Laboratories that study oxide films want a growth machine they can move between rooms.
We need a laser molecular beam epitaxy system: pulsed laser light vaporises a target in ultra-high vacuum, and the film grows one atomic layer at a time.

1. We expect to sell 12 a year. Build cost is at most €350,000 each, laser and pumps included.
2. Substrates are 10 × 10 × 0.5 mm, one a run, up to four runs a day. Substrates and targets are changed without letting air into the growth chamber.
3. Targets are Ø20 × 3 mm. At least five materials must be selectable during a run.
4. Composition must vary across a single substrate, under program control.
5. During growth the substrate faces the target at 45 to 55 mm.
6. The substrate must reach 900 °C in oxygen.
7. Growth is watched by reflection electron diffraction, at oxygen pressures up to 1 Pa.
8. Base pressure is below 1 × 10⁻⁶ Pa after a bake at 120 °C.
9. Energy density on the target is adjustable from 1 to 2 J/cm² at 248 nm.
10. The vacuum unit rolls through a door 900 mm wide and 2,000 mm high. The ablation laser and any cooler may travel separately.
11. The installed system, screens included, stands on 3.6 × 1.8 m of floor, not counting lines to the walls. Total mass is at most 750 kg.
12. The site supplies 200 V three-phase and 100 V single-phase, 50 A each, and two 200 V outlets of 15 A. It also has oxygen and nitrogen on 1/4 inch face seals, compressed air and extraction. Chamber flanges follow ISO 3669, so that customers can fit their own gauges.
13. Taking off a beam cover for service, or the beam's end stop, must shut the ablation laser off.

---

**What the brief asks of the structure**

1. **Three loads matter.** Air pressure pulls on every moving seal, the chamber's weight hangs on its support, and the machine must roll. The vacuum also rules out grease and paint in the growth chamber. Its bolted joints are copper-gasketed knife-edge flanges, which stand the bake.

2. **The laser travels apart.** It weighs 85 kg and is 650 mm long, so it gets its own stand. The frame is 1230 × 750 mm. Between the gun console in front and the main turbopump behind, the rolling unit measures 830 mm.

3. **The laser stands diagonally.** Square to the frame, with the same length of beam, its far end would make the installation 1,836 mm deep, over the limit. In line with the frame it would fit, at about 3,450 mm long. I choose 45° because the diffraction screen's axis and the laser's axis are then at right angles, and one rectangular hood holds both sets of optics.

**A chamber with seventeen ports**

4. **Sphere, not block.** A 260 mm stainless cube weighs 0.26³ × 7,900 = 139 kg before boring, and still needs angled faces. A Ø260 sphere with a 3.04 mm wall weighs about 5 kg before boring and takes a port in any direction. Its membrane stress is 0.101 × 128.5 / (2 × 3.04) = 2.1 MPa, away from the ports. The carousel's tube reaches 36 + 76.2 = 112.2 mm from the axis, so a sphere under Ø225 could not hold it.

5. **Cantilever arms carry it.** Legs under the chamber would stand where the carousel must come out. Two 50.8 mm square tubes with 5 mm walls reach out from the frame instead. Even with 150 kg at the tip of one arm alone, its root sees 1,472 N × 260 mm = 383 N·m. Over about 12,000 mm³ that is 32 MPa, low for S235.

**Targets below, substrate above**

6. **Seven places, six targets.** On a 36 mm radius, seven places lie 31.2 mm apart, which leaves 5.2 mm between Ø26 holders. The seventh stays empty, so the beam can pass to an energy meter behind it. A 48-tooth sun gear spins all six 24-tooth spindles, so a beam steered off a target's centre cuts a ring instead of one pit.

7. **Light heats the substrate.** A filament heater would sit in hot oxygen, and its current would have to cross a rotating joint. I send 120 W of 808 nm light down a hollow shaft onto a nickel holder. At 900 °C a black body radiates 10.7 W/cm². Both faces of the Ø16 floor then lose about 43 W, and the rest is left for walls, conduction and losses in the optics.

8. **Hand lifts, motors where the recipe needs them.** The cost aim decides this. Both stage lifts, the storage tray's lift and turn, and the transfer rod are worked by hand. Substrate turn, target index and spin, and the masks have motors.

9. **Stiff lift guides.** Air pulls on the stage bellows with π/4 × 49² × 0.101 = 191 N. The M10 screw stands 47 mm off that line, so the plate wants to tilt. Two Ø16 rods should hold it to about 0.7 mrad (an estimate), or 0.2 mm at the substrate 316 mm below. Ø10 rods on Ø12.7 feet would bend at least five times as much, which is 1 mm or more at the substrate.

10. **Masks grade the film.** One blade moves 160 mm and carries apertures; the other moves 20 mm as a plain edge. They pass 3.2 and 1.2 mm under the substrate. The substrate's lower stop is therefore its growth height, and nobody can wind it onto a blade while it is cold. Heat lengthens shaft, stage and holder toward the blades; how much of the 1.2 mm this takes has to be worked out before release, and the gap checked hot.

**Changing samples without air**

11. **A load lock with a magnetic rod.** The rod needs 430 mm of stroke. A bellows in the long mask's proportion would be 645 mm long and would pull the rod inward with 62 N all the time. Magnets acting through a closed tube avoid both. Square bar in a square bush keeps the fork level.

12. **Storage for six holders.** The tray takes four target holders and two substrate holders. The fork carries both kinds, on tines at two heights.

**Light and electrons**

13. **Beam at 45°.** An attenuator passes 10 to 30% of 200 mJ, so 20 to 60 mJ. The f 600 lens slides 35 mm each way to set the spot.

14. **The gun has its own turbopump.** A Ø0.4 × 4 mm hole separates it from the chamber and conducts about 0.0017 l/s. With some 3 l/s of pumping behind it, 1 Pa in the chamber leaves about 0.0006 Pa at the filament.

**Making twelve a year**

- Sheet parts are laser cut and bent, which needs no special dies.
- Hemispheres are spun, then bored for their ports.
- Port tubes are sawn on one plane each, to end near the inner wall.
- Round flanges and their knife edges are turned; bolt holes are drilled. Weld sockets have clearance and a lead-in for stock tube.
- Bellows are edge-welded from diaphragms. Their seats have a relief groove that leaves a thin lip to weld.
- The frame is sawn steel tube, welded and powder coated. The instrument head is slotted aluminium profile, screwed together.
- Bought: pumps, gate valves, lasers, chiller, windows, gauges, motors, bearings, magnets, feedthroughs and controls, except the interlock board. The nitrogen regulator and the heating tapes, with their thermostat and breaker, are bought too; they lie loose in the box, and the model leaves them out.

**Order of assembly**

1. Weld and coat the frame; fit castors, feet and plates.
2. Weld, leak-test and electropolish the chamber; fit its laser windows, bolt it to the arms, and add the diffraction screen and the hand valves.
3. Build heater, carousel and mask drives on a clean bench. Weld and test the two stage bellows before rods and screw go in around them.
4. Fit these units with new gaskets.
5. Add lock gate, lock, tray and rod; aim the fork with the port aligner.
6. Fit gun, pumps and hoses.
7. Fit head, rack, tower and optics; place laser and chiller; wire them.
8. Leak-test, bake, close the covers, align the beam and try the interlocks.

**Check against the brief**

1. Cost: not costed; a priced parts list must be held against the €350,000 before release. Hand drives and processes without special dies serve it.
2. Substrate size and change without air: met; the 14.1 mm diagonal fits under the holder's Ø16 mm floor, and the rod's 430 mm stroke reaches from the lock, through its gate valve, to the chamber's middle. Four runs a day: to be tested.
3. Targets: met, six.
4. Graded composition: two programmed masks are provided; film result to be tested.
5. Distance: met, 50 mm at the growth position.
6. 900 °C: to be tested.
7. Diffraction at 1 Pa: to be tested.
8. Base pressure: to be tested; the bake needs heating tapes, so six of 200 W come in the box, with a thermostat set to 120 °C and an earth leakage breaker. About 1.3 m² of hot metal under foil loses some 6 W/m²K (both estimates), hence 1.3 × 6 × 100 = 780 W in a room at 20 °C, of the tapes' 1,200 W. At 1 × 10⁻⁶ Pa the 260 l/s pump removes 2.6 × 10⁻⁷ Pa·m³/s at its mouth. Port tube, gate valve and spool throttle it, so leaks and outgassing must add up to less; how much less has still to be calculated.
9. Energy density: to be tested. The estimated spot of 1.1 to 4.5 mm² gives 0.4 to 5.5 J/cm², before losses in the optics.
10. Door: met, 830 mm wide and 1,910 mm high, with loose cables tied in, the beam tube taken off, and laser, chiller and nitrogen regulator uncoupled. The computer stands on the floor beside the frame and is carried separately.
11. Floor: met, about 3.27 × 1.63 m. Mass: estimated at 610 to 670 kg, to be weighed.
12. Electricity: met. The cabinet takes about 5 A a phase at 200 V and 19 A at 100 V; laser and chiller take 7.5 and 10 A from their outlets. During a bake the laser rests, and the tapes take 1,200 / 200 = 6 A from its outlet. Gas: missed in part; the ablation laser also needs premixed gas. Venting needs nitrogen at 0.2 bar, so a regulator with face seals comes in the box and goes on the machine's nitrogen inlet. A question to the buyer: can the site supply the premix, which contains fluorine, from an extracted cabinet? Chamber flanges: met, to ISO 3669.
13. Shut-off: switches on hood cover and beam dump open the laser's loop; function to be tested. Missed for the attenuator, the beam tube and the hood's lid and inner sheets, which are held by screws and have no switch. The lid and each inner sheet must get one that opens the laser's loop when it comes off, and one more must open it when tube and laser are drawn apart, as they must be to free the attenuator; this costs more wiring, and the switches' places and the wires' routes have still to be worked out. The beam sleeve needs none: it starts 252.5 mm from the target, hence 252.5 × cos 45° × cos 45° = 126 mm out along the hood, past the inner sheets at 95 mm, and slides off only into the hood. Missed too if the dump is unbolted together with its window, since its switch then comes along. That switch is rated for 150 °C, since the port is baked at 120 °C, but it must be fixed to the chamber's own port and be held closed by the dump.

Trade-offs I accept:

- Raising a target moves the 45° spot across it millimetre for millimetre, so the lift is for handing over, not for tuning distance.
- The carousel comes out only after the rotary pumps are lifted away.
- A carried target holder clears the stored targets by only 1.5 mm, and only with the tray wound fully down.

Open point, which the model that follows does not yet contain:

- Laser shut-off at every beam cover and at the dump: holds up release.

design.py (build123d, millimetres) builds the pieces and their assembly, and ends with product, the parts list, where each made piece names the folder of its shop programs. Its other words: bodies: what moves as one, the first standing still; joins: how the copies of a body hold; joints: a tree, each at 0 in the pose drawn; stops: copies that meet at the end of a range; couples: gears, screws, belts and cables; followers: pushed along until they touch; springs: their two ends; order: each copy with the way it comes from, and how far; show: about six seconds of the product at work; beside: lies by the product; yearly: how many are made in a year; spec: the ratings, loads, sizes and flows of such a product; drives: what moves each axis; tools: tool points with their payload; harnesses: wires and cables with their ends, holds and runs, cut to length. Part 1 of 11:

FILE: design.py
"""Mobile combinatorial laser molecular beam epitaxy system.

Sizes come first, then the features that pieces share, the layout in the order of assembly, the pieces, the assembly, the wiring and the product.
The layout states each screw once: screw_holes() cuts its clearance and tapped holes, and HOLES lists them by piece.
"""
import math
from collections import defaultdict, namedtuple
from contextlib import contextmanager

from build123d import *


def heading(azimuth, elevation=0):
    a, e = math.radians(azimuth), math.radians(elevation)
    return Vector(math.cos(a) * math.cos(e), math.sin(a) * math.cos(e), math.sin(e))


def both(v):
    return (-v, v)


# ======== Sizes

# ---- Stock and standards
X, Y, Z = Vector(1, 0, 0), Vector(0, 1, 0), Vector(0, 0, 1)
SHEET, PANEL, THIN_PLATE, PLATE, MID_PLATE, THICK_PLATE = 1.52, 3.04, 4.76, 6.35, 9.53, 12.7
BEND, PLATE_BEND = 1.25, 1.6  # inside radii, in thicknesses
PITCH = {2: 0.4, 3: 0.5, 4: 0.7, 5: 0.8, 6: 1, 8: 1.25, 10: 1.5, 14: 2, 16: 2}
CLEARANCE = {2: 2.4, 3: 3.4, 4: 4.5, 5: 5.5, 6: 6.6, 8: 9, 10: 11}
SCREW_LENGTHS = (4, 5, 6, 8, 10, 12, 16, 20, 25, 30, 35, 40, 45, 50, 55, 60, 65, 70, 80)
SCREW_STANDARD = {"Cap screw": "ISO4762", "Button screw": "ISO7380", "Hex bolt": "ISO4017", "Set screw": "ISO4026"}
CAP_HEAD = {2: (3.8, 1.5), 3: (5.5, 2.5), 4: (7, 3), 5: (8.5, 4), 6: (10, 5), 8: (13, 6), 10: (16, 8)}  # diameter, key
BUTTON_HEAD = {3: (5.7, 1.65, 2), 4: (7.6, 2.2, 2.5), 5: (9.5, 2.75, 3), 6: (10.5, 3.3, 4), 8: (14, 4.4, 5)}  # diameter, height, key
HEX_HEAD = {6: (10, 4), 8: (13, 5.3), 10: (16, 6.4)}  # across flats, height
Flange = namedtuple("Flange", "d thick bolts bolt hole circle recess knife gasket_bore tube wall")
CF = {16: Flange(34, 7.5, 6, 4, 4.4, 27, 21.4, 18.3, 16, 19.05, 1.6),  # ISO 3669 knife-edge flanges
      40: Flange(70, 12.7, 6, 6, 6.7, 58.7, 48.3, 41.9, 37, 38.1, 1.6),
      63: Flange(114, 17.5, 8, 8, 8.4, 92.2, 82.5, 77.2, 63.7, 69.85, 1.6),
      100: Flange(152, 20, 16, 8, 8.4, 130.3, 120.6, 115.3, 101.8, 101.6, 2.1),
      160: Flange(203, 22, 20, 8, 8.4, 181, 171.4, 166.1, 152.6, 152.4, 3)}
KNIFE_TIP, KNIFE_FLOOR, KNIFE_ANGLE, KNIFE_ROOT, GASKET_T, WELD_SOCKET = 0.65, 1.2, 20, 0.4, 2, 4
KF = {16: (30, 17.2, 20, 16), 25: (40, 26.2, 28, 24)}  # ISO 2861 clamp flanges: outside, recess, tube, bore
KF_RIM, KF_GAP, KF_ANGLE = 3, 3.9, 15
WELD_RELIEF = (4, 2)  # width and depth of the groove that leaves a lip for a bellows' weld
PRESS, SLIP, FIT_UP = 0.02, 0.02, 0.2
SOCKET_PLAY = {25: 0.25, 89: 0.35, 140: 0.5, 203: 0.9}  # for tubes under each diameter: what ASTM A269 lets them be over size, and 0.1 more
MAGNET_SLIP = 0.05  # SmCo is brittle, and is never pressed on
BEARING_FIT, BEARING_SLIP, HOT_SLIP = 0.004, 0.008, 0.03  # no bearing has more than one tight ring; a hot shaft has room to grow in its ring
BREAK_OUT = 0.0004  # by which a hole overruns the faces at its ends
EDGE, FINE_EDGE, FLAT_DEPTH = 0.5, 0.3, 0.4  # chamfers, and the flat under a set screw
STUD_L, STUD_RELIEF, STUD_NECK, PILOT_L = 8, 2, {6: 4.6, 8: 6.2}, 3  # the studs of rods and posts, and the guide rods' register
BEARINGS = {"685": (5, 11, 5), "688": (8, 16, 5), "6804": (20, 32, 7), "6807": (35, 47, 7)}
Ring = namedtuple("Ring", "seat groove slot thick wall")
RINGS = {"Shaft ring 20": Ring(20, 19.3, 0.6, 0.5, 1.4), "Shaft ring 35": Ring(35, 34, 0.8, 0.7, 2.2),  # light spiral retaining rings, without lugs
         "Bore ring 32": Ring(32, 33, 0.8, 0.7, 2.2), "Bore ring 47": Ring(47, 48.3, 1.1, 1, 3)}
E_CLIPS = {3.2: (7, 0.6), 7: (14, 0.9)}  # DIN 6799, by groove: outside, thickness
STEEL, STAINLESS, ALUMINIUM = "mild steel S235", "stainless steel 304", "aluminium 6061-T6"
STEEL_SHEET, ALUMINIUM_SHEET, EXTRUDED = "steel DC01", "aluminium 5052-H32", "aluminium 6063-T6"
GREY, CREAM, PALE, BLACK = "#85877e paint", "#d6d6bc paint", "#c6cbd0 paint", "#1d1f23 paint"

# ---- Frame
TUBE, TUBE_WALL, STAND_WALL, TUBE_CORNER = 50.8, 5, 3, 6  # the frame's wall is tapped M5
HALF = TUBE / 2
FRAME_L, FRAME_D = 1230, 750
DESK_W, DESK_H = 600, 930
BAY_X, BAY_H = 930, 650  # the low bay's right end and top
CASTOR_H, CASTOR_WHEEL, CASTOR_PLATE, CASTOR_HOLES, CASTOR_IN = 90, 65, 64, 46, (125, 85)
PAD_W, PAD_D, FOOT_IN, FOOT_STUD = 165, 125, 36, 125
BASE_Z = CASTOR_H + MID_PLATE
BASE_TOP = BASE_Z + TUBE
DECK_TOP, DESK_TOP = BAY_H + THIN_PLATE, DESK_H + PANEL
LINE_Y, LINE_Z = 300, 1070  # the sphere's middle
TRANSFER_RISE = 12  # the fork runs so far over it: the stage goes up to hand a holder over, away from the masks
ARM_TOP, ARM_END, ARM_OFF, ARM_BOSS_L = 840, 1190, 140, 16  # the arms that carry the chamber
SIDE_PANEL_W, SIDE_PANEL_Z = 730, (130, 905)
BAY_PANEL_X, BAY_PANEL_Z = (584, 914), (140, 606)
BAY_PORT, BAY_PORT_AT = (62, 100), (787, 535)  # cable port in the bay's front panel
DESK_PLATE = (32, 588, 40, 715)
FAN_D, FAN_HOLES, FAN_Z = 120, 105, 560
PARTITION, CABLE_NOTCH = ((8, FRAME_D - 8), (BASE_TOP + 2, 560)), (110, 60, 190)  # y and z of the rack's inner wall; x, width and top of the rear panel's notch
LEFT, MIDDLE, BAY_END, RIGHT = HALF, DESK_W - HALF, BAY_X - HALF, FRAME_L - HALF
NEAR, FAR = HALF, FRAME_D - HALF
ARM_YS = (LINE_Y - ARM_OFF, LINE_Y + ARM_OFF)
CROSS = FRAME_D - 2 * TUBE
FRAME_TUBES = {  # direction, length, and where each copy's axis starts
    "Base rail": (X, FRAME_L, [(0, y, BASE_Z + HALF) for y in (NEAR, FAR)]),
    "Front left post": (Z, DESK_H - TUBE - BASE_TOP, [(LEFT, NEAR, BASE_TOP)]),
    "Front right post": (Z, DESK_H - TUBE - BASE_TOP, [(MIDDLE, NEAR, BASE_TOP)]),
    "Rear post": (Z, DESK_H - TUBE - BASE_TOP, [(x, FAR, BASE_TOP) for x in (LEFT, MIDDLE)]),
    "Bay post": (Z, BAY_H - TUBE - BASE_TOP, [(BAY_END, y, BASE_TOP) for y in (NEAR, FAR)]),
    "Bay rail": (X, BAY_X - DESK_W, [(DESK_W, y, BAY_H - HALF) for y in (NEAR, FAR)]),
    "Cross rail": (Y, CROSS, [(x, TUBE, BASE_Z + HALF) for x in (LEFT, MIDDLE, BAY_END, RIGHT)] + [(x, TUBE, BAY_H - HALF) for x in (DESK_W + HALF, BAY_END)]),
    "Desk front rail": (X, DESK_W, [(0, NEAR, DESK_H - HALF)]),
    "Desk rear rail": (X, DESK_W, [(0, FAR, DESK_H - HALF)]),
    "Desk side rail": (Y, CROSS, [(x, TUBE, DESK_H - HALF) for x in (LEFT, MIDDLE)]),
    "Chamber post": (Z, ARM_TOP - TUBE - BAY_H, [(BAY_END, y, BAY_H) for y in ARM_YS]),
    "Chamber arm": (X, ARM_END - BAY_X + TUBE, [(BAY_X - TUBE, y, ARM_TOP - HALF) for y in ARM_YS]),
}
RACK_X, RACK_Y, RACK_W, RACK_HOLES = DESK_W / 2, 13, 482.6, 465.1  # IEC 60297 19 inch rack
RACK_UNIT, RACK_FOOT, RACK_FRONT, RACK_ROWS = 44.45, 169, 265.9, (37.7, 228.2)  # a 6 U front, and its holes over its lower edge
POWER_PANEL_Z, SUPPLY_FRONT_Z = RACK_FOOT, RACK_FOOT + 6 * RACK_UNIT
RACK_RAIL, RACK_RAIL_L, ANGLE_WALLS = 23.812, SUPPLY_FRONT_Z + RACK_FRONT + RACK_FOOT - 2 * BASE_TOP, {"Rack rail": 5, "Supply rail": 3}

# ---- Growth chamber; heights are from the sphere's centre
CHAMBER = Vector(1135, LINE_Y, LINE_Z)
SPHERE_D, SPHERE_WALL = 260, 3.04
SUBSTRATE_Z, TARGET_Z, TARGET_CIRCLE = 25, -25, 36
LONG_MASK_AIM, SHORT_MASK_AIM = (0, 0, 20), (0, -12, 21)  # the short mask's rod passes beside the ablation beam
SCREEN_AZIMUTH, BEAM_ANGLE, GRAZING = -45, 45, 2
Port = namedtuple("Port", "size aim out long tube tapped x", defaults=(True, None))
PORTS = {  # flange size, the point at which it aims, the way out, the distance to its face
    "heater": Port(100, (0, 0, 0), Z, 165, "Heater port tube", x=heading(-145)),
    "carousel": Port(160, (TARGET_CIRCLE, 0, 0), -Z, 270, "Carousel port tube", x=heading(-100)),
    "view": Port(100, (0, 0, 0), heading(-130, 19), 190, "View port tube"),
    "screen": Port(100, (0, 0, SUBSTRATE_Z), heading(SCREEN_AZIMUTH), 165, "Screen port tube"),
    "pump": Port(100, (0, 0, 0), Y, 175, "Pump port tube", False),
    "transfer": Port(63, (0, 0, TRANSFER_RISE), -X, 185, "Transfer port tube", False),
    "laser": Port(63, (0, 0, TARGET_Z), heading(0, BEAM_ANGLE), 235, "Laser port tube"),
    "power": Port(63, (0, 0, TARGET_Z), -heading(0, BEAM_ANGLE), 170, "Power port tube"),
    "long mask": Port(40, LONG_MASK_AIM, heading(45), 205, "Long mask port tube"),
    "short mask": Port(40, SHORT_MASK_AIM, X, 170, "Short mask port tube"),
    "ion gauge": Port(40, (0, 0, 0), heading(150, 45), 185, "Gauge port tube"),
    "relief": Port(40, (0, 0, 0), heading(45, 45), 185, "Gauge port tube"),
    "gun": Port(16, (0, 0, SUBSTRATE_Z), -heading(SCREEN_AZIMUTH, GRAZING), 165, "Small port tube"),
    "manometer": Port(16, (0, 0, 0), heading(85, 48), 170, "Small port tube"),
    "gas": Port(16, (0, 0, 0), heading(-112, 47), 170, "Small port tube"),
    "bypass": Port(16, (0, 0, 0), heading(135, -35), 170, "Small port tube"),
    "vent": Port(16, (0, 0, 0), heading(-140, -35), 170, "Small port tube"),
}
SEAT_OUTLINE = [(-145, -165), (50, -165), (150, -35), (345, -35), (325, 115), (60, 165), (-145, 165), (-145, 105), (-60, 105), (-60, -105), (-145, -105)]
SEAT_TOP, SEAT_SCREW_XS = ARM_TOP + THICK_PLATE, (-120, 25)
FILTER_Z, FILTER_NECK = (3, 10), 11  # over the back of the viewport's flange
SPOOL_T, SPOOL_HOLE, SHUTTER_D, SHUTTER_SHAFT, SHUTTER_SWING = 31.75, 10, 88, 6, 90
VIEW_SHUTTER_TILT, VIEW_SHUTTER_OPEN = 22.5, 55
SHUTTER_CUT = 29  # the flap's edge that swings toward the glass
SHUTTER_T, SHUTTER_ROOT, SHUTTER_CRANK = 0.76, 24, 16  # the flap is cranked, and the spindle ends at its root: open, both stand clear of the RHEED pattern
VALVE_RISE, VALVE_ARM, LEAK_STUB, VENT_VALVE_L = 52, 45, (28, 30), 90
NOZZLE_D, NOZZLE_WALL, NOZZLE_BEND = 6.35, 0.9, 12.7
NOZZLE_DROP, NOZZLE_TIP, NOZZLE_RISE = 80, 46, 15  # from the substrate's axis, and the angle at which it looks up at it
QUARTZ_D, QUARTZ_T, QUARTZ_DEPTH, QUARTZ_HOLDER = 46, 2, 10, (-3, 5)  # the plates that keep the plume off both laser windows
GATE_FACE, GATES = 70, {63: (63, 156, 323, 73), 100: (100, 215, 425, 110)}  # bore, bonnet, top, stroke
GATE_NAMES, GATE_CASES = {63: "Lock valve", 100: "Main valve"}, {63: ("body", "actuator"), 100: ("body",)}
GATE_COILS = {63: 2, 100: 1}  # without current the main gate shuts; the lock gate, through which the rod may lie, stays where it is

# ---- Lifts and magnetic rotary drives; z runs from the port's face, away from the vacuum
Guide = namedtuple("Guide", "d rod foot stud pilot bush spanner")  # diameters of a guide rod and its bush
LIGHT_GUIDE, HEAVY_GUIDE = Guide(10, 9.96, 12.7, 6, 8, 14, 11), Guide(16, 15.96, 19.05, 8, 10, 20, 17)  # the heavy rods bend 0.7 mrad under vacuum
Lift = namedtuple("Lift", "label size bellows bellows_d travel rods bush plate guide", defaults=["Lift plate", HEAVY_GUIDE])
LIFTS = {"substrate lift": Lift("Heater", 100, 140, (39, 59), (0, 20), both(120), 55),  # 10 each way; its lower stop is the growth height
         "target lift": Lift("Carousel", 160, 110, (39, 59), (-30, 10), both(120), 55),  # 20 each way; like the substrate, it stands 10 under its middle
         "stocker lift": Lift("Stocker", 100, 36, (19, 37), (0, 66), both(50), 25, "Stocker lift plate", LIGHT_GUIDE)}
LIFT_R, LIFT_PLATE_D, LIFT_PLATE_T, LIFT_SCREW, LIFT_NUT = 47, 152, 15.88, 10, 16
BUSH_L, ROD_SEAT_L, SPANNER_Z, STOP_T = 25, PILOT_L + STUD_L + 2, (5, 13), 12
MITRE_X, MITRE_W, MITRE_H, MITRE_AXIS, MITRE_FOOT, MITRE_SCREWS = (-12, 9), 24, 52, 40, 5, both(17)  # the gearbox under a lift's screw; x runs outward
MITRE_SHAFT, MITRE_HUB, SPIGOT_Z, LIFT_SCREW_END = 8, 16, (54, 64), 174
KNOB_D, KNOB_L, KNOB_OUT = 50, 30, 52  # the knob starts so far outside the screw
COLLAR_D, COLLAR_T, THRUST_WASHER_T, THRUST_CAP_T = 14, 4, 2, 9.53
TICK_PITCH, TICK_DEPTH, TICK_ANGLE = 2, 0.3, 60
KNOB_HUB, KNOB_FLUTE, KNOB_FLUTE_R, KNOB_FLUTES = 10, 9.525, KNOB_D / 2 + 3.5, range(10, 360, 20)
BARREL_L, ROTOR_BEARINGS, MAGNET_Z, INNER_MAGNET_D, SLEEVE_D, GEAR_Z = 78, (24, 55), (31, 55), 31.6, 54, (62, 70)
GUARD_D, GUARD_WALL, HOME_AT, HOME_MARK, MOTOR_PILOT = 152.4, 3, (0, 32), 9, 22.1
GUARD_SPIGOT, GUARD_LAP, GUARD_SCREWS = 147.4, 7, (60, 240)  # the guard is screwed to a spigot of the lift plate, and ends short of the motor plate
HEATER_DRIVE_TURN = 120  # from the lift's screw, whose knob faces the operator
MODULE, BACKLASH = 1, 0.08
WHEEL_TEETH, PINION_TEETH, MOTOR_PLATE_Z, PILLAR_D, PILLAR_R, PILLAR_ANGLES = 80, 20, 80, 12.7, 66, (30, 150, 270)
MOTOR_OFF, NEMA17, NEMA17_HOLES = (WHEEL_TEETH + PINION_TEETH) / 2, 42.3, 31  # NEMA 17 face
MOTOR_L, STEPPER_FLAT, LEADS_Z = 40, 2, -34.6
SUPPORT_D, SUPPORT_SPIGOT, SUPPORT_WALL, SHAFT_D, SHAFT_TUBE, SHAFT_WALL = 34.925, 34.5, 3, 20, 22.225, 3
TIP_RIM, HEAD_FLOAT = 2.5, 1  # the tube's end before the tip bearing, and the room behind the head bearing
SUPPORT_BORE, SHAFT_BORE = SUPPORT_D - 2 * SUPPORT_WALL, SHAFT_TUBE - 2 * SHAFT_WALL
# ---- Substrate stage
HEATER_SUPPORT_END, HEATER_SHAFT_END, STAGE_D = 155, 50, 28  # the bearing lies up in the port, away from the heat
HOLDER_NECK, HOLDER_D, HOLDER_FLANGES = 16, 22, (5, 11)  # undersides of the flanges, above the substrate's face
STAGE_BORE, STAGE_NEST, STAGE_SLOT = HOLDER_NECK + 0.5, HOLDER_D + 0.5, (HOLDER_FLANGES[1] + 0.5, HOLDER_FLANGES[1] + 5.5)
STAGE_FLARE = [(-5, STAGE_BORE / 2), (-STAGE_D / 2, 13.5)]  # one side of the mouth that leads the holder's neck in
SUBSTRATE, SUBSTRATE_T = 10, 0.5
SLIT_W, SLIT_L, SLIT_OFF = 0.5, 7, 5.4  # the slits that keep the heat in the holder's floor
# ---- Target carousel
POSITIONS, SUN_TEETH, PLANET_TEETH = 7, 48, 24
TARGET_D, TARGET_T, CUP_D, CUP_FOOT, CUP_H = 20, 3, 26, 20, 15
SPINDLE_D, SPINDLE_SPIGOT, SPINDLE_CONE, SEAT_T, SEAT_STUD, SEAT_STUD_L = 16, 3, 1.5, 1.5, 5, 9
CUP_FLOOR = CUP_H - SEAT_T - 0.3
DISC_D, DISC_Z, DISC_HUB, CAROUSEL_SUPPORT_END, PLANET_Z = 110, (-74, -62), -90, -93, (-60, -54)
DISC_LIP = 2
SHIELD_Z, SHIELD_POST, SHIELD_ARM_T, CAGE_POST_L = -20, 63, 8, 84
SHIELD_ARM_Z = SHIELD_Z - CAGE_POST_L - SHIELD_ARM_T
SPIN_BAR, SPIN_SHAFT, FEEDTHROUGH_L, FEEDTHROUGH_STUB, SPIN_PILLARS = 9.525, 8, 60, 4, [(31, 0), (-18, 28), (-18, -28)]
SOCKET_Z = (-17, -3)
SPIN_PLATE_Z, SPIN_BEARING_Z = 2 * MOTOR_PLATE_Z + PLATE, DISC_Z[1] - DISC_LIP - BEARINGS["688"][2]
# ---- Masks
Mask = namedtuple("Mask", "label stroke bellows tip rod_end nose wide screw seat")  # tip and rod_end: from the substrate's centre, retracted; seat: over the rod's axis
MASKS = {"long mask": Mask("Long mask", 160, 240, 20, 180, 22, 24, 200, 1.3), "short mask": Mask("Short mask", 20, 60, 14.5, 42, 40, 20, 80, 2.3)}
MASK_T, MASK_RIM, MASK_ROD, MASK_NOSE, MASK_SEAT_L = 0.46, 4, 14.287, 8, 20
MASK_GUIDES, MASK_SCREW_Y, MASK_BELLOWS, MASK_BUSH = ((-33, -46), (33, -46)), -52, (19, 37), (24, 2, 9)
MASK_OVERRUN = 0.5  # so far past either end of the stroke the bushes meet the motor plate or the rods' shoulders, before the carriage reaches a sensor
MASK_GUARD, MASK_TOP = (101.6, 127), 35  # the guard's box section; it lies on the top edges of base flange and motor plate
MASK_BOTTOM = MASK_TOP - MASK_GUARD[1] + 2 * GUARD_WALL + 1
MASK_SCREW_D, MASK_HOME_AT, SWITCH_ARM, SWITCH_ANGLE, SWITCH_HOLDER_T = 8, (0, -18), 21, 140, 8

# ---- Load lock and transfer rod
LOCK = Vector(775, LINE_Y, LINE_Z + TRANSFER_RISE)
LOCK_D, LOCK_WALL, LOCK_H, LOCK_PORT = 114.3, 3, 250, 105
DOOR_PORT, DOOR_TUBE, DOOR_D, DOOR_T, DOOR_FLANGE_T, DOOR_VIEW = 130, 76.2, 150, 18, 15, 92
DOOR_WALL, DOOR_FILLET, DOOR_HEEL_CHAMFER = 2.1, 8, 5
DOOR_PIN, DOOR_HEEL, DOOR_LATCH = (-91, 9), 8, (0, -88)
DOOR_SLOT, DOOR_FLOAT = 6.1, (-1.3, 0.5)  # the pin runs in a slot, so the door lies flat on its O-ring, squeezed or not
DOOR_SWING = 45 + math.degrees(math.asin(DOOR_PIN[1] / (DOOR_HEEL * math.sqrt(2))))  # until the hinge's heel meets the flange
DOOR_RING, DOOR_CORD, DOOR_GROOVE, GLASS_D, GLASS_T = 98, 3.5, (4.7, 2.7), 114, 8
GLASS_GAP = 0.3  # the glass lies between two O-rings, so far from door and bezel
GLASS_SEAT, GLASS_GROOVE = DOOR_T - GLASS_T - 2 * GLASS_GAP, DOOR_GROOVE[1] - GLASS_GAP
TRAY_Z, TRAY_D, TRAY_CIRCLE, CAGE_R = -45.5, 96, 33, 43  # with the tray down, a target holder on the fork passes over the stored ones
NEST_DEEP, NEST_CONE, NEST_PLAY = 2, 1.6, 0.3  # a cone of 90 degrees catches a holder that comes 2 off centre
INDEX_D, INDEX_Z, INDEX_R, INDEX_HOLE, INDEX_ANGLES = 52, (13, 17), 22, 1.8, range(0, 360, 60)  # the stocker knob's index plate, over the lift plate
DETENT_THREAD, DETENT_L, DETENT_PIN, DETENT_PROUD, DETENT_STROKE = 5, 18, 2.5, 1.5, (-1.5, 0.8)  # the spring plungers of stocker and slider
YOKE_Z = TRAY_Z + CAGE_POST_L
STOCKER_BAR, YOKE_T, YOKE_HUB, LIFT_KNOB_SOCKET, TURN_KNOB_SOCKET = MASK_ROD, 5, 16, 24, 14.5
ROD_BAR, ROD_D, ROD_TUBE, ROD_WALL, ROD_NOSE, ROD_END = 9.525, 9.4, 19.05, 1.2, 35, 731  # the rod is square bar with round ends
ALIGNER_L, ALIGNER_JACKS, ROD_WAY = 60, 28, 9.6  # the port aligner's length and the radius of its jacks; the bush's square hole
ROD_BORE, ROD_SPIGOT, ROD_MAGNET_L, GLIDE_L, ROD_BUSH = ROD_TUBE - 2 * ROD_WALL, 14, 60, 12, (20, 3, 21)
ROD_STROKE, SLIDER_Z, SLIDER_D, STAY_X = 430, (636, 721), 34.925, 525
STAY_W, STAY_SCREW, STAY_SLOT, END_SCREW = 30, 22, 10, 70  # the feet's screws lie so far from the eyes
ROD_TRIM, END_EYE = 4.5, 42  # the eyes let the tube lie so far off their middles
HAND_OVER = LOCK.X - TRAY_CIRCLE - CHAMBER.X + ROD_STROKE  # the stroke that brings the fork over the stocker's nest
CLICK_GROOVE = (1.3, 0.25)  # width and depth of the groove in the tube that stops the slider there, with 6 N; the aligner's jacks trim the place
FORK_W, FORK_TINES, FORK_ROOT = 28, (-16, 21), 16  # tops of the tines for targets and for substrates: both holders pass a bore of 60.2
FORK_TINE_T, FORK_TIP, FORK_THROAT, FORK_FLARE = 1.2, 12, HOLDER_NECK + 0.4, (4, 24)  # the flare starts so far ahead of the holder, and opens so wide
FORK_LIP, FORK_LIPS = 0.5, (8.4, 6.3)  # the lips that keep a holder within 0.5 of its place: their height, and how far ahead of it they stand
MANIFOLD_Y, MANIFOLD_X, GAUGE_XS, BRANCH_L, BRANCH_HOLE = 160, (-205, 24), (-165, -70), 55, 28
VENT_ORIFICE = 0.4  # the lock fills at 9 mbar/s
GAUGE_HEADS, GAUGE_PLUG = {"Cold cathode gauge": (66, 165), "Pirani gauge": (54, 135)}, 22  # width and top
LOCK_STAND_Y, LOCK_STAND_W, JACK_Y, JACK_Z = -100, 90, 22, -55  # the jack screw stands so far behind the leg, on a ledge so far under the line
# ---- RHEED gun
GUN_D, GUN_NECK, GUN_L, GUN_PUMP_Z, GUN_PUMP_ARM, GUN_COILS = 43, 45, 240, 190, 61, (47, 79)
GUN_LENS_Z, GUN_LENS_D, GUN_LENS_L = 111, 80, 52  # its gap lies 65 from the crossover and 498 from the screen: f 58
GUN_HOSE_D, GUN_HOSE_BORE, GUN_HOSE_BEND, GUN_HOSE_NECK = 36, 35, 50, 42
GUN_DRIFT = (13, 100)  # bore and length of the beam's way through the deflection coils
GUN_ROOM, ANODE_Z, ANODE_NOSE, ANODE_THREAD, ANODE_STUD, APERTURE_D, APERTURE_L, BEAM_D = 34, 165, 17, 14, 14, 6, 4, 0.4
# ---- Pumps
Turbo = namedtuple("Turbo", "label tube bore high foot arm port_z")
TURBOS = {63: Turbo("Small turbopump", 70, 63, 160, 97, 76, 109), 100: Turbo("Main turbopump", 108, 100, 200, 130, 93, 136)}
SPLINTER_Z, SPLINTER_MESH, SPLINTER_PITCH = (5, 5.5), 3.6, 4
GUN_TURBO_AT = (760, 620)
DRIP_X, DRIP_Y, DRIP_H = (1005, 1372), (32, 560), 28
PUMP_XS, PUMP_Y, PUMP_L, PUMP_INLET, PUMP_EXHAUST = (1112, 1272), 88, 440, (220, 210), (42, 170)
PUMP_FEET, PUMP_FOOT_T, RUBBER_FOOT = ((-64, 64), (90, 330)), 7.3, 20
HOSE_D, HOSE_BEND, TEE_ARM = 22, 35, 40
MIST_FILTERS = {  # the bowl's outline as (radius, z); the element chamber's diameter, floor and top; the outlet's height, reach and direction
    "Large mist filter": ([(38, 70), (44, 100), (50, 104), (50, 160), (38, 228), (16, 240), (16, 262)], (70, 73, 225), 210, 62, 160),
    "Small mist filter": ([(30, 22), (30, 52), (27, 54), (25, 88), (20, 92), (20, 108)], (44, 25, 85), 37, 48, -130),
}
EXHAUST_D, EXHAUST_BORE = 16, 8

# ---- Instrument head, tower and controls
SLIM, STOUT = 30, 40  # slotted aluminium profiles
HEAD_Y, HEAD_Z = 350, (1425, 1685)
HEAD_XS, HEAD_YS = (SLIM / 2, DESK_W - SLIM / 2), (HEAD_Y + SLIM / 2, FRAME_D - SLIM / 2)
CROSS_ZS, SIDE_ZS = (HEAD_Z[0] + SLIM / 2, HEAD_Z[1] - SLIM / 2), (HEAD_Z[0] + SLIM, HEAD_Z[1] - SLIM)
ARM_POST_Y, TOWER_TOP, TOWER_POSTS = 520, 1910, ((797, 500), (630, FRAME_D - STOUT / 2))
PROFILES = {  # size, direction, length, and where each copy's axis starts
    "Head post": (SLIM, Z, HEAD_Z[1] - DESK_H, [(x, HEAD_YS[1], DESK_H) for x in HEAD_XS]),
    "Head upright": (SLIM, Z, HEAD_Z[1] - HEAD_Z[0], [(x, HEAD_YS[0], HEAD_Z[0]) for x in HEAD_XS]),
    "Head rail": (SLIM, X, DESK_W - 2 * SLIM, [(SLIM, y, z) for y in HEAD_YS for z in CROSS_ZS]),
    "Head side rail": (SLIM, Y, FRAME_D - HEAD_Y - 2 * SLIM, [(x, HEAD_Y + SLIM, z) for x in HEAD_XS for z in SIDE_ZS]),
    "Arm post": (SLIM, Z, SIDE_ZS[0] - SLIM / 2 - DESK_H, [(HEAD_XS[0], ARM_POST_Y, DESK_H)]),
    "Tower post": (STOUT, Z, TOWER_TOP - DECK_TOP, [(*spot, DECK_TOP) for spot in TOWER_POSTS]),
}
SLOT_DEPTH, SLOT_NUT, BRACKET_HOLES = 8, (0.3, 6.8), (22, 46)  # the nut's top and bottom lie so deep in the slot
FRONT_PANELS = {  # x range, z range, y of the front face
    "Heater panel": ((36, 394), HEAD_Z, HEAD_Y - PANEL), "Gauge panel": ((395, 582), HEAD_Z, HEAD_Y - PANEL),
    "Pump panel": ((27, 563), (703, 888), -20), "Power panel": ((RACK_X - RACK_W / 2, RACK_X + RACK_W / 2), (POWER_PANEL_Z, POWER_PANEL_Z + RACK_FRONT), RACK_Y - PANEL),
}
SUPPLY_Z, SUPPLY_DEEP, HANDLE_OFF, REMOTE_SOCKET = (451, 672), 400, 208, (106, -85)
HV_AT, HV_THREAD, HV_CONE, HV_PLUG_L = (30, 60), (32, 12), (26, 16, 150), 64  # the 30 kV socket: its thread, and the insulating cone's root, tip and length
MAIN_BREAKER, MAIN_BREAKER_AT, ESCUTCHEON, POLE_PITCH = (90, 52, 77), (408, 403), 52, 17.5  # its body lies behind the panel
SUPPLY_FOOT, SUPPLY_RAIL_Y = SUPPLY_Z[0] + 6, (RACK_Y + RACK_RAIL + 1, FRAME_D - 10)
Instrument = namedtuple("Instrument", "panel spots wide high proud deep finish sold_as grams display")  # display: width, height, rise, finish
INSTRUMENTS = {
    "Laser lamp": Instrument("Heater panel", [(85, 1554)], 52, 50, 9, 35, "#e6e4cc plastic", "emission warning lamp 24 V 1 W", 40, (48, 24, 11, "#a01c1c plastic")),
    "Temperature controller": Instrument("Heater panel", [(206, 1555)], 104, 128, 5, 110, "#eef4f4 plastic", "programme temperature controller with sensor supply and upper limit alarm, 24 V 10 W", 500, (70, 72, 14, "#d0f0f6 plastic")),
    "Panel meter": Instrument("Heater panel", [(327, 1593), (327, 1514)], 84, 76, 13, 40, "#20242c plastic", "moving coil meter", 140, (80, 52, 10, "#d8e8f2 plastic")),
    "Gauge display": Instrument("Gauge panel", [(484, 1557)], 80, 138, 5, 90, "#23304c plastic", "vacuum gauge controller with touch screen, four channels, three set points, 24 V 20 W", 600, (48, 110, 0, "#7c9ce0 plastic")),
    "Gun console": Instrument("Pump panel", [(104, 805)], 102, 144, 32, 60, "#d4d2c8 plastic", "RHEED beam console 24 V 5 W", 700, (34, 18, 7, None)),
    "Turbo controller": Instrument("Pump panel", [(230, 795), (358, 795), (486, 795)], 106, 122, 3, 200, "#a4acb0 plastic", "turbopump controller 100 V 150 W", 1600, (66, 17, 27, "#f4f8ff plastic")),
    "Branch breaker": Instrument("Power panel", [(251, 406), (326, 406)], 52, 28, 5, 60, "black plastic", "rocker circuit breaker 2-pole 15 A 250 V", 120, (20, 12, 0, None)),
}
KEYS = {  # width, height and places
    "Temperature controller": (8, 14, [(x, -40) for x in range(-25, 26, 10)] + [(43, 14)]),
    "Turbo controller": (20, 48, [(x, -26) for x in (-24, 0, 24)]),
    "Gun console": (15, 18, [(x, 39) for x in (-24, 0, 24)] + [(0, -49)]),
}
METER_PIVOT, METER_SCALE, METER_TICKS, METER_ZERO = (0, -6), (27, 33), range(15, 166, 10), (0, -27)  # the scale's radii, and the angles of its ticks
Button = namedtuple("Button", "spots bush wide proud finish sold_as")
BUTTONS = {  # on the power panel
    "Power lamp": Button([(154, 406), (181, 406)], 16, 22, 6, "#a8acac plastic", "square pilot lamp 16 mm, 24 V"),
    "Start button": Button([(251, 297), (462, 297)], 16, 20, 10, "#484a4c plastic", "square push button 16 mm, 1 NO"),
    "Key switch": Button([(251, 336), (335, 328), (335, 297)], 16, 18, 12, "black plastic", "round selector switch 16 mm"),
    "Emergency stop": Button([(160, 305)], 16, 40, 44, "red plastic", "one-piece emergency stop switch, bush 16, head 40, 2 NC"),
}
BUSH_PITCH, BUTTON_DEEP = {16: 1, 32: 1.5}, 40
PENDANT_AT, MOTION, MOTION_AT = (845, 535), (160, 250, 170), (125, 590)
MONITOR, MONITOR_AT, VESA, MONITOR_ARM_Z = (307, 480, 45), (-328, 300, 1368), 100, 1380  # VESA 100
DESK_MONITOR, DESK_MONITOR_AT = (368, 282, 40), (332, 372)
KEYBOARD, KEYBOARD_AT, MOUSE_AT = (450, 170), (178, 195), (508, 110)
COMPUTER, COMPUTER_AT = (174, 445, 450), (-108, 135)
SADDLE_H, TIE_SLOT, GROMMET, DESK_GROMMET = 7, (10, 4), (40, 32, 48, 2.2), (50, 45, 60, 2)  # grommets: hole, bore, flange and its thickness
DESK_WAY, DECK_WAY, SHELF_WAY, PUMP_WAY = (90, 640), (708, 96), (80, 415), (620, 178)  # where cables pass

# ---- Switchgear on the rack's floor
RACK_FLOOR_TOP, GLANDS = BASE_TOP + PANEL, [(262, 665), (198, 665)]
RAIL, RAIL_WALL, RAIL_L, RAIL_YS, RAIL_SEAT = (35, 27, 7.5), 1, 420, (335, 530), 5.5  # IEC 60715 top-hat rail: over its flanges, over its web, high
DUCT_W, DUCT_H, DUCT_WALL, DUCT_L, DUCT_YS, DUCT_SLOT, DUCT_PITCH = 40, 80, 1.5, 440, (222, 448), 6, 15
LATCH_T, LATCH_L, LATCH_BARB = 1.2, 18, 0.6
ROW_END = 173  # from the rack's middle; each 45 mm module then stands before a finger of the ducts
Module = namedtuple("Module", "wide high deep nose shoulder front rear finish sold_as grams")  # front, rear: the terminals, tier by tier
MODULES = {
    "End stop": Module(8, 48, 30, 20, 22, [], [], "grey plastic", "screw clamp end stop for a 35 mm rail", 9),
    "DC supply": Module(40, 125, 113, 110, 100, ["L N PE"], ["P1 P2 M1 M2"], "aluminium", "rail power supply 24 V 5 A 120 W", 600),
    "Safety relay": Module(22.5, 100, 115, 80, 95, ["S11 S12 S21 S22", "S33 S34 14 24"], ["A1 A2", "13 23"], "yellow plastic", "safety relay 24 V", 193),
    "Contactor": Module(45, 85, 97, 51, 68, ["1 3 5", "A1 21"], ["2 4 6", "A2 22"], "grey plastic", "contactor 3-pole 50 A, coil 24 V DC", 254),
    "Motor breaker": Module(45, 90, 78, 45, 50, ["2 4 6"], ["1 3 5"], "light grey plastic", "motor circuit breaker 3-pole 1.6 to 2.5 A, twin terminals", 280),
    "Terminal block": Module(45, 56, 46, 36, 35, ["1 2 3 4 PE"], ["1 2 3 4 PE"], "light grey plastic", "rail terminal block 10 mm2 57 A, four twin poles and an earth pole on the rail", 135),
}
STRIP, STRIP_L, STRIP_Z, STRIP_OUTLETS = 44, 320, 690, range(-100, 101, 40)
EARTH_SEAT = 4
CUT_ALLOWANCE, BEND_GAIN = 1, 5  # added to each run of a harness, and taken off for each corner of a dressed one

# ---- Interlock board
BOARD, BOARD_T, BOARD_CORNER, BOARD_AT, BOARD_LIFT, STANDOFF_D, HEADER_PITCH, HEADER_H = (200, 100), 1.6, 3, (375, 500), 8, 4.2, 3.81, 9.2
BOARD_HOLES = [(x, y) for x in (-95, 0, 95) for y in both(45)]
Header = namedtuple("Header", "ref at nets")
HEADERS = {name: Header(f"J{k}", at, nets.split()) for k, (name, at, nets) in enumerate((
    ("supply", (-60, -41), "VIN GND KEY ARM"),
    ("lamp", (-44, -41), "SAFE GND"),
    ("heater", (-31, -41), "+24V GND"),
    ("rod", (-16, -41), "+24V GND PARKED"),
    ("motion", (26, -41), "+24V GND LOCK_CMD MAIN_CMD VENT_CMD PARKED LOCK_OPEN LOCK_SHUT MAIN_OPEN MAIN_SHUT"),
    ("gauges", (59, -41), "+24V GND SP_GUN SP_LOCK SP_MAIN"),
    ("gun", (-61, 41), "DIODE_A DIODE_B HV_A HV_B"),
    ("hood", (-43, 41), "HOOD_A HOOD_B HOOD_B HOOD_C"),
    ("laser", (-29, 41), "LASER_A LASER_B"),
    ("cooling", (-14, 41), "SAFE COLD COLD COOLED"),
    ("lock gate", (18, 41), "OPEN_PILOT GND +24V LOCK_OPEN LOCK_SHUT SHUT_PILOT"),
    ("main gate", (43, 41), "MAIN_PILOT GND +24V MAIN_OPEN MAIN_SHUT"),
    ("vent", (63, 41), "VENT GND"),
    ("turbo", (-78, -41), "IDLE SLOW"),
    ("dump", (-80, 41), "HOOD_C DUMP DUMP SAFE")), 1)}

# ---- Gas, air and water
GAS_BLOCK_AT, GAS_BODY, GAS_VALVES = (205, 1155), 46, {"oxygen valve": -58, "nitrogen valve": 0, "vent gas valve": 58}
GAS_RISERS, GAS_RISER_D, GAS_RISER_L = {"oxygen": -12, "nitrogen": 58}, 9.525, 190
GAS_BORE, GAS_FEED_Z, GAS_OUT, GAS_SEAT_Z, GAS_STEM, GAS_LIFT = 4.6, 20, (100, 8, 29), 36, 10, 1.5  # the stick's passages; its outlets lie at +y and -y
FACE_SEAL = 14.29, 1.411  # the 9/16-18 thread of a 1/4 inch face seal
GAS_ELBOW, GAS_INLET_L, UNION_L, LINE_BEND = 20, 26, 45, 19.05
GAS_LINE_X, GAS_LINE_RISE, VENT_LINE_X, CLIP_RISE = 953, (505, 560), 375, 5
FLOW_SWITCH_AT, REGULATOR_Z, WATER_WAY, WATER_PITCH = (935, 1290), 400, (925, 715), 16

# ---- Tower hood over the heating laser and its fibre
TOWER_WRAP = [(815, 1440), (1195, 1440), (1195, 1535), (953, 1840), (953, TOWER_TOP), (812, TOWER_TOP)]
TOWER_Y, TOWER_SKIRT, TOWER_GUARD = TOWER_POSTS[0][1] + STOUT / 2, (935, 1270), (1230, 1170)
TOWER_SIDE_Z, TOWER_PORT = 1275, (580, 1760)  # y and z of the cables' way in
DIODE, DIODE_AT, FIBRE_WAY, LOOM_WAY = (180, 120, 65), (950, 1560), (715, 1500), (580, 1412)
# ---- Optics hood, in its own frame: u from the chamber toward the RHEED screen, v toward the ablation laser
HOOD_U, HOOD_V, HOOD_Z = (95, 318), (-140, 300), (930, 1552)
HOOD_POSTS = [(200, -10), (320, -10), (300, 90)]  # on the chamber's seat
HOOD_SEAM, HOOD_GAP, HOOD_WAY = 100, 2, (184, 964)  # v of the joint in the inner wall, its gap round the chamber, and where the cables pass
HOOD_OPENING = [(0, 0), (-12, 89), (0, 91), (44, 91), (48, 111), (61, 136), (81, 154), (65, 167), (82, 184), (100, 197), (114, 195), (148, 170), (176, 144), (171, 124), (158, 100),
                (138, 100), (123, 75), (102, 55), (84, 45), (100, 38), (131, 34), (131, 8), (102, 4), (92, 0)]  # round the laser and mask ports, as v and height over the line
LENS_FOCUS = 600  # the target lies 590 from the lens, so the beam is wide at both windows
LENS_TRIM, LENS_LEG, LENS_SCREWS = 35, (-75, -40), (-50, -70)  # the lens slides so far each way: a spot of 1.1 to 4.5 mm2, for 20 to 60 mJ behind the attenuator
ATTENUATOR_W, ATTENUATOR_L, SPOUT_L = 64, 95, 25
PERISCOPE_R, BEAM_Z, LENS_Z, MOUNT = 350, 1200, 1300, 50
FOLD_U, CAMERA_Z, WALL_SCREWS = 268, 1330, [(115, 0), (295, 0)]
BEAM_TUBE, BEAM_TUBE_WALL = 50.8, 3
WINDOW_NECK, BEAM_SLEEVE, BEAM_SLEEVE_L, BEAM_DUMP_L, BEAM_DUMP_DEEP = (70, 15), 76.2, 125, 40, 35
DUMP_FLANGE, DUMP_SCREW_R, METER, METER_SOCKET = (113, 8), 48, (62, 21), (-20, 0)
DUMP_SWITCH, DUMP_SWITCH_Y, DUMP_SWITCH_HOLES = (36, 22, 11), -73, 22
HOOD_SWITCH, HOOD_SWITCH_L, HOOD_SWITCH_HOLES, HOOD_SWITCH_Z, TONGUE_REACH, TONGUE_DROP = 31, 96, [(-10, -33), (10, -33)], 1150, 30, 14
LASER_SPOUT = BEAM_TUBE - 2 * BEAM_TUBE_WALL - 0.3
# ---- Ablation laser on its stand, in the same frame
LASER_U, LASER_V, LASER_Z = (110, 490), (1080, 1730), (917, 1004, 1358)
STAND_US, STAND_VS, STAND_TOP, STAND_SHELF = (75, 460), (1110, 1690), 826, 462
BOTTLE_D, BOTTLE_L, BOTTLE_U, BOTTLE_V, CRADLE = 140, 190, 20, 1225, 40
STRAP_W, STRAP_T, STRAP_U, STRAP_SCREWS = 40, 2, 20, both(80)  # the saddle that holds the filter down
OUTRIGGER, OUTRIGGER_Z, STAND_FEET, LASER_FOOT_SCREW = (700, 76, 19.05), 40, 325, (0, 32)
STAND_LEG_Z, LASER_FOOT_H = OUTRIGGER_Z + OUTRIGGER[2], LASER_Z[0] - STAND_TOP - PLATE
STAND_TUBES = {
    "Stand leg": (Z, STAND_TOP - STAND_LEG_Z, [(u, v, STAND_LEG_Z) for u in STAND_US for v in STAND_VS]),
    "Stand cross rail": (X, STAND_US[1] - STAND_US[0] - TUBE, [(STAND_US[0] + HALF, v, STAND_TOP - HALF) for v in STAND_VS]),
    "Stand side rail": (Y, STAND_VS[1] - STAND_VS[0] - TUBE, [(u, STAND_VS[0] + HALF, z) for u in STAND_US for z in (STAND_SHELF - HALF, STAND_TOP - HALF)]),
}
CHILLER, CHILLER_AT, CHILLER_TURN, CHILLER_Z = (380, 530, 762), (1868, 150), 4, 70

# ======== Places


def facing(at, z=Z, x=None):
    """A frame at a point with its z along z; unless x is given, its x is level and its y points up."""
    z = Vector(z).normalized()
    if x is None:
        x = X if abs(z.Z) > 0.999 else Z.cross(z)
    return Location(Plane(origin=at, x_dir=x, z_dir=z))


def point(frame, x=0, y=0, z=0):
    return (frame * Pos(x, y, z)).position


def way(frame, x=0, y=0, z=1):
    return point(frame, x, y, z) - frame.position


def up(z):
    return Pos(0, 0, z)


def polar(radius, *angles):
    return [(radius * math.cos(math.radians(a)), radius * math.sin(math.radians(a))) for a in angles]


def grid(xs, ys):
    return [(x, y) for x in xs for y in ys]


def socket_d(tube):
    return tube + next(play for d, play in SOCKET_PLAY.items() if tube < d)


def bolt_circle(size):
    f = CF[size]
    return polar(f.circle / 2, *[(k + 0.5) * 360 / f.bolts for k in range(f.bolts)])


HERE, FLIP, CENTRE = Location(), Rot(180, 0, 0), [(0, 0)]
ALONG_X, ALONG_Y, FRONT = facing((0, 0, 0), X), facing((0, 0, 0), Y), facing((0, 0, 0), -Y)

# ======== Features, each used inside a BuildPart


def block(x0, x1, y0, y1, z0, z1, radius=0, on=HERE, mode=Mode.ADD):
    """A rectangle, with rounded corners if a radius is given, extruded from z0 to z1."""
    with BuildSketch(Plane(on * up(z0))) as outline:
        with Locations(((x0 + x1) / 2, (y0 + y1) / 2)):
            if radius:
                RectangleRounded(x1 - x0, y1 - y0, radius)
            else:
                Rectangle(x1 - x0, y1 - y0)
    extrude(outline.sketch, z1 - z0, mode=mode)


def pocket(*sizes, **words):
    block(*sizes, **words, mode=Mode.SUBTRACT)


def pad(wide, high, z0, z1, radius=0, at=CENTRE, on=HERE, mode=Mode.ADD):
    with BuildSketch(Plane(on * up(z0))) as outline:
        with Locations(*at):
            if radius:
                RectangleRounded(wide, high, radius)
            else:
                Rectangle(wide, high)
    extrude(outline.sketch, z1 - z0, mode=mode)


def window(*sizes, **words):
    pad(*sizes, **words, mode=Mode.SUBTRACT)


def boss(d, z0, z1, at=CENTRE, on=HERE, mode=Mode.ADD):
    with Locations(*[on * Pos(x, y, (z0 + z1) / 2) for x, y in at]):
        Cylinder(d / 2, z1 - z0, mode=mode)


def bore(*sizes, **words):
    boss(*sizes, **words, mode=Mode.SUBTRACT)


def hexagon(flats, z0, z1, on=HERE, mode=Mode.ADD):
    with BuildSketch(Plane(on * up(z0))) as outline:
        RegularPolygon(flats / 2, 6, major_radius=False)
    extrude(outline.sketch, z1 - z0, mode=mode)


def prism(corners, z0, z1, radius=0, on=HERE, mode=Mode.ADD):
    with BuildSketch(Plane(on * up(z0))) as outline:
        Polygon(*corners, align=None)
        if radius:
            fillet(outline.vertices(), radius)
    extrude(outline.sketch, z1 - z0, dir=way(on), mode=mode)


def turned(profile, on=HERE, mode=Mode.ADD):
    """A closed profile of (radius, z), revolved about z."""
    with BuildSketch(Plane(on * Location(Plane.XZ))) as section:
        Polygon(*profile, align=None)
    revolve(section.sketch, Axis(on.position, way(on)), mode=mode)


def stepped(start, *steps, hole=0, on=HERE):
    """A shaft from z = start through steps of (diameter, end)."""
    profile = [(hole / 2, start)]
    for d, end in steps:
        profile += [(d / 2, profile[-1][1]), (d / 2, end)]
    turned([*profile, (hole / 2, profile[-1][1])], on)


def lead_in(part, size, *rims):
    """Chamfers round edges about z, each named by (diameter, z)."""
    circles = part.edges().filter_by(GeomType.CIRCLE)
    chamfer([e for e in circles if any(abs(2 * e.radius - d) < 0.001 and (e.arc_center - Z * z).length < 0.001 for d, z in rims)], size)


def groove(inner, outer, z0, z1, on=HERE):
    turned([(inner / 2, z0), (outer / 2, z0), (outer / 2, z1), (inner / 2, z1)], on, Mode.SUBTRACT)


def ring_slot(name, on):
    """The groove of a retaining ring; what the ring holds lies under z = 0."""
    r = RINGS[name]
    groove(*sorted((r.groove, 2 * r.seat - r.groove)), 0, r.slot, on)


def clip_slot(size, on):
    groove(size, E_CLIPS[size][0], 0, E_CLIPS[size][1] + 0.05, on)


def weld_socket(d, on, deep=WELD_SOCKET):
    """The socket of a stock tube, with a lead-in; z of on points out of the face."""
    r = socket_d(d) / 2
    turned([(0, -deep), (r, -deep), (r, -EDGE), (r + EDGE, 0), (0, 0)], on, Mode.SUBTRACT)


def weld_relief(bellows_d, on):
    """The groove round a bellows' seat; z of on points out of the face."""
    groove(bellows_d, bellows_d + 2 * WELD_RELIEF[0], -WELD_RELIEF[1], 0, on)


def eye_and_arm(d, wide, reach, thick, corner):
    """A round eye with an arm along y."""
    with BuildSketch() as outline:
        Circle(d / 2)
        with Locations((0, reach / 2)):
            RectangleRounded(wide, abs(reach), corner)
        fillet([v for v in outline.vertices() if abs(abs(v.X) - wide / 2) < 0.01 and abs(math.hypot(v.X, v.Y) - d / 2) < 0.01], 5)
    extrude(outline.sketch, thick)


def folded(path, thick, z0, z1, on=HERE, bend=BEND):
    """Sheet that lies to the left of the path; the inside radius of each bend is bend thicknesses."""
    corners = [Vector(*p) for p in path]
    normals = [Z.cross((b - a).normalized()) for a, b in zip(corners, corners[1:])]
    inner = [p + (a + b) * (thick / (1 + a.dot(b))) for p, a, b in zip(corners, normals[:1] + normals, normals + normals[-1:])]
    lefts = [a.cross(b).Z > 0 for a, b in zip(normals, normals[1:])]
    with BuildSketch(Plane(on * up(z0))) as section:
        with BuildLine():
            FilletPolyline(*corners, radius=[(bend + left) * thick for left in lefts])
            FilletPolyline(*inner, radius=[(bend + 1 - left) * thick for left in lefts])
            Line(corners[0], inner[0])
            Line(corners[-1], inner[-1])
        make_face()
    extrude(section.sketch, z1 - z0, dir=way(on))

def pan(wide, deep, high, thick):
    """A sheet on z = 0 with four flanges folded up; they meet corner to corner, to be welded shut."""
    w, d, relief, short = wide / 2, deep / 2, 2.25 * thick + 0.5, thick + 0.3
    folded([(-w, high), (-w, 0), (w, 0), (w, high)], thick, relief - d, d - relief, FRONT)
    folded([(-d, high), (-d, 0), (d, 0), (d, high)], thick, relief - w, w - relief, ALONG_X)
    pad(thick, deep - 2 * short, relief, high, 0, grid(both(w - thick / 2), [0]))
    pad(wide - 2 * short, thick, relief, high, 0, grid([0], both(d - thick / 2)))


def piped(path, d, radius, hole=0):
    """Rod, tube or hose along straight runs with bends of one radius."""
    with BuildLine() as run:
        FilletPolyline(*path, radius=radius)
    with BuildSketch(Plane(facing(path[0], Vector(path[1]) - Vector(path[0])))) as section:
        Circle(d / 2)
        if hole:
            Circle(hole / 2, mode=Mode.SUBTRACT)
    sweep(section.sketch, run.wire())


def knife_profile(size):
    f = CF[size]
    rise = (f.recess - f.knife) / 2 * math.tan(math.radians(KNIFE_ANGLE))
    return [(f.recess / 2, KNIFE_TIP + rise), (f.knife / 2, KNIFE_TIP), (f.knife / 2 - 0.3, KNIFE_FLOOR)]


def knife_edge(size, on=HERE):
    """The recess and knife of a CF face on z = 0, with the metal above it."""
    with BuildSketch(Plane(on * Location(Plane.XZ))) as section:
        Polygon((0, 0), (CF[size].recess / 2, 0), *knife_profile(size), (0, KNIFE_FLOOR), align=None)
        fillet(section.vertices().sort_by(Axis.Y)[-1], KNIFE_ROOT)
    revolve(section.sketch, Axis(on.position, way(on)), mode=Mode.SUBTRACT)


def chamfered_disc(d, z0, z1, on=HERE):
    turned([(0, z0), (d / 2 - EDGE, z0), (d / 2, z0 + EDGE), (d / 2, z1 - EDGE), (d / 2 - EDGE, z1), (0, z1)], on)


def cf_flange(size, on=HERE):
    chamfered_disc(CF[size].d, 0, CF[size].thick, on)
    knife_edge(size, on)


def kf_flange(size, long, on=HERE):
    """A KF flange on z = 0 with its tube up to long."""
    d, recess, tube, hole = KF[size]
    back = KF_RIM + (d - tube) / 2 * math.tan(math.radians(KF_ANGLE))
    turned([(hole / 2, 2.5), (recess / 2, 2.5), (recess / 2, 0), (d / 2, 0), (d / 2, KF_RIM), (tube / 2, back), (tube / 2, long), (hole / 2, long)], on)


def gear(teeth, z0, z1, module=MODULE, backlash=BACKLASH):
    """Involute spur teeth of 20 degrees, the first on +x."""
    pitch, pressure = module * teeth / 2, math.radians(20)
    base, root, tip = pitch * math.cos(pressure), pitch - 1.25 * module, pitch + module
    foot = max(base, root)

    def flank(radius, tooth, side):
        roll = math.acos(base / max(radius, foot))
        half = (math.pi * module / 2 - backlash) / (2 * pitch) + math.tan(pressure) - pressure - math.tan(roll) + roll
        return polar(radius, tooth * 360 / teeth + side * math.degrees(half))[0]

    with BuildLine() as tooth:
        for side in both(1):
            ThreePointArc(flank(foot, 0, side), flank(pitch, 0, side), flank(tip, 0, side))
            if foot > root:
                Line(flank(root, 0, side), flank(foot, 0, side))
        RadiusArc(flank(tip, 0, 1), flank(tip, 0, -1), tip)
        RadiusArc(flank(root, 1, -1), flank(root, 0, 1), root)
    with BuildSketch(Plane.XY.offset(z0)) as outline:
        make_face([edge.rotate(Axis.Z, k * 360 / teeth) for k in range(teeth) for edge in tooth.edges()])
    extrude(outline.sketch, z1 - z0, dir=Z)


def screw_holes(name):
    """The clearance and tapped holes of all screws that the layout puts through or into this piece, and the flats under its set screws."""
    for seat, wide in FLATS[name]:
        window(SHAFT_D, wide, 0, 1, on=seat)
    patterns = defaultdict(list)
    for hole in HOLES[name]:
        patterns[hole.d, hole.depth + 2 * BREAK_OUT].append(facing(hole.at, hole.along) * up(-BREAK_OUT))
    for (d, depth), mouths in patterns.items():
        with Locations(*mouths):
            Cylinder(d / 2, depth, align=(Align.CENTER, Align.CENTER, Align.MIN), mode=Mode.SUBTRACT)


def sockets(name):
    """The mouths of a bought unit's sockets and terminals."""
    for socket in SOCKETS[name].values():
        wide, high, deep, _ = plug_sizes(socket.by)
        if socket.pins and deep:
            bore(wide, -deep, 0, socket.pins.values(), socket.mouth)
        elif high:
            window(wide, high, -deep, 0, high / 4, on=socket.mouth)
            pad(wide / 2, 1.5, -deep, -1, on=socket.mouth)  # contacts
        elif deep:
            groove(wide - 4.4, wide, -deep, 0, socket.mouth)


def tie_bridges(name, thick):
    """Two slots for each cable tie on this sheet."""
    for copy, *place in BRIDGES.values():
        if copy == f"{name}-1":
            window(*TIE_SLOT, -thick, 0, 1.6, grid([0], both(TIE_SLOT[1] + 1)), place_of(copy).inverse() * facing(*place))


def sleeve(d, hole, long, name=None, edge=0):
    with BuildPart() as part:
        stepped(0, (d, long), hole=hole)
        if edge:
            lead_in(part, edge, *grid((d, hole), (0, long)))
        screw_holes(name)
    return part.part


def flat_plate(name, wide, high, thick, radius=2):
    with BuildPart() as part:
        pad(wide, high, 0, thick, radius)
        screw_holes(name)
    return part.part


# ======== The layout's lists, and the words that fill them
Drilling = namedtuple("Drilling", "at along d depth tapped")  # in the piece's own coordinates
PIECES, PLACES, HOLES, FLATS, BODIES = {}, defaultdict(list), defaultdict(list), defaultdict(list), defaultdict(list, frame=[])
ORDER, JOINS, JOINTS, STOPS, COUPLES, SPRINGS, DRIVES = [], [], [], [], [], [], []
BENCHES = [ORDER]


def made(name, material, finish, **more):
    PIECES[name] = {"folder": name.lower().replace(" ", "_"), "material": material, "finish": finish, **more}
    return lambda make: make


def bought(name, sold_as, material, finish, grams, **more):
    PIECES[name] = {"bought": sold_as, "material": material, "finish": finish, "grams": grams, **more}
    tapped = [thread(h.d, h.at, Vector(h.at) + Vector(h.along) * h.depth) for h in HOLES[name] if h.tapped]
    if tapped:
        PIECES[name]["threads"] = more.get("threads", []) + tapped
    return lambda make: make


def thread(d, start, end, male=False, pitch=None):
    ends = [(0, 0, p) if isinstance(p, (int, float)) else p for p in (start, end)]
    return {"male": male, "d": d, "pitch": pitch or PITCH[d], "from": ends[0], "to": ends[1]}


def stud_holes(spots, top, depth, d=6):
    return [thread(d, (x, y, top), (x, y, top - depth)) for x, y in spots]


def sensor_hole(spot, thick):
    return [thread(8, (*spot, thick), (*spot, 0), pitch=1)]


def place_of(copy):
    name, _, number = copy.rpartition("-")
    return PLACES[name][int(number) - 1]
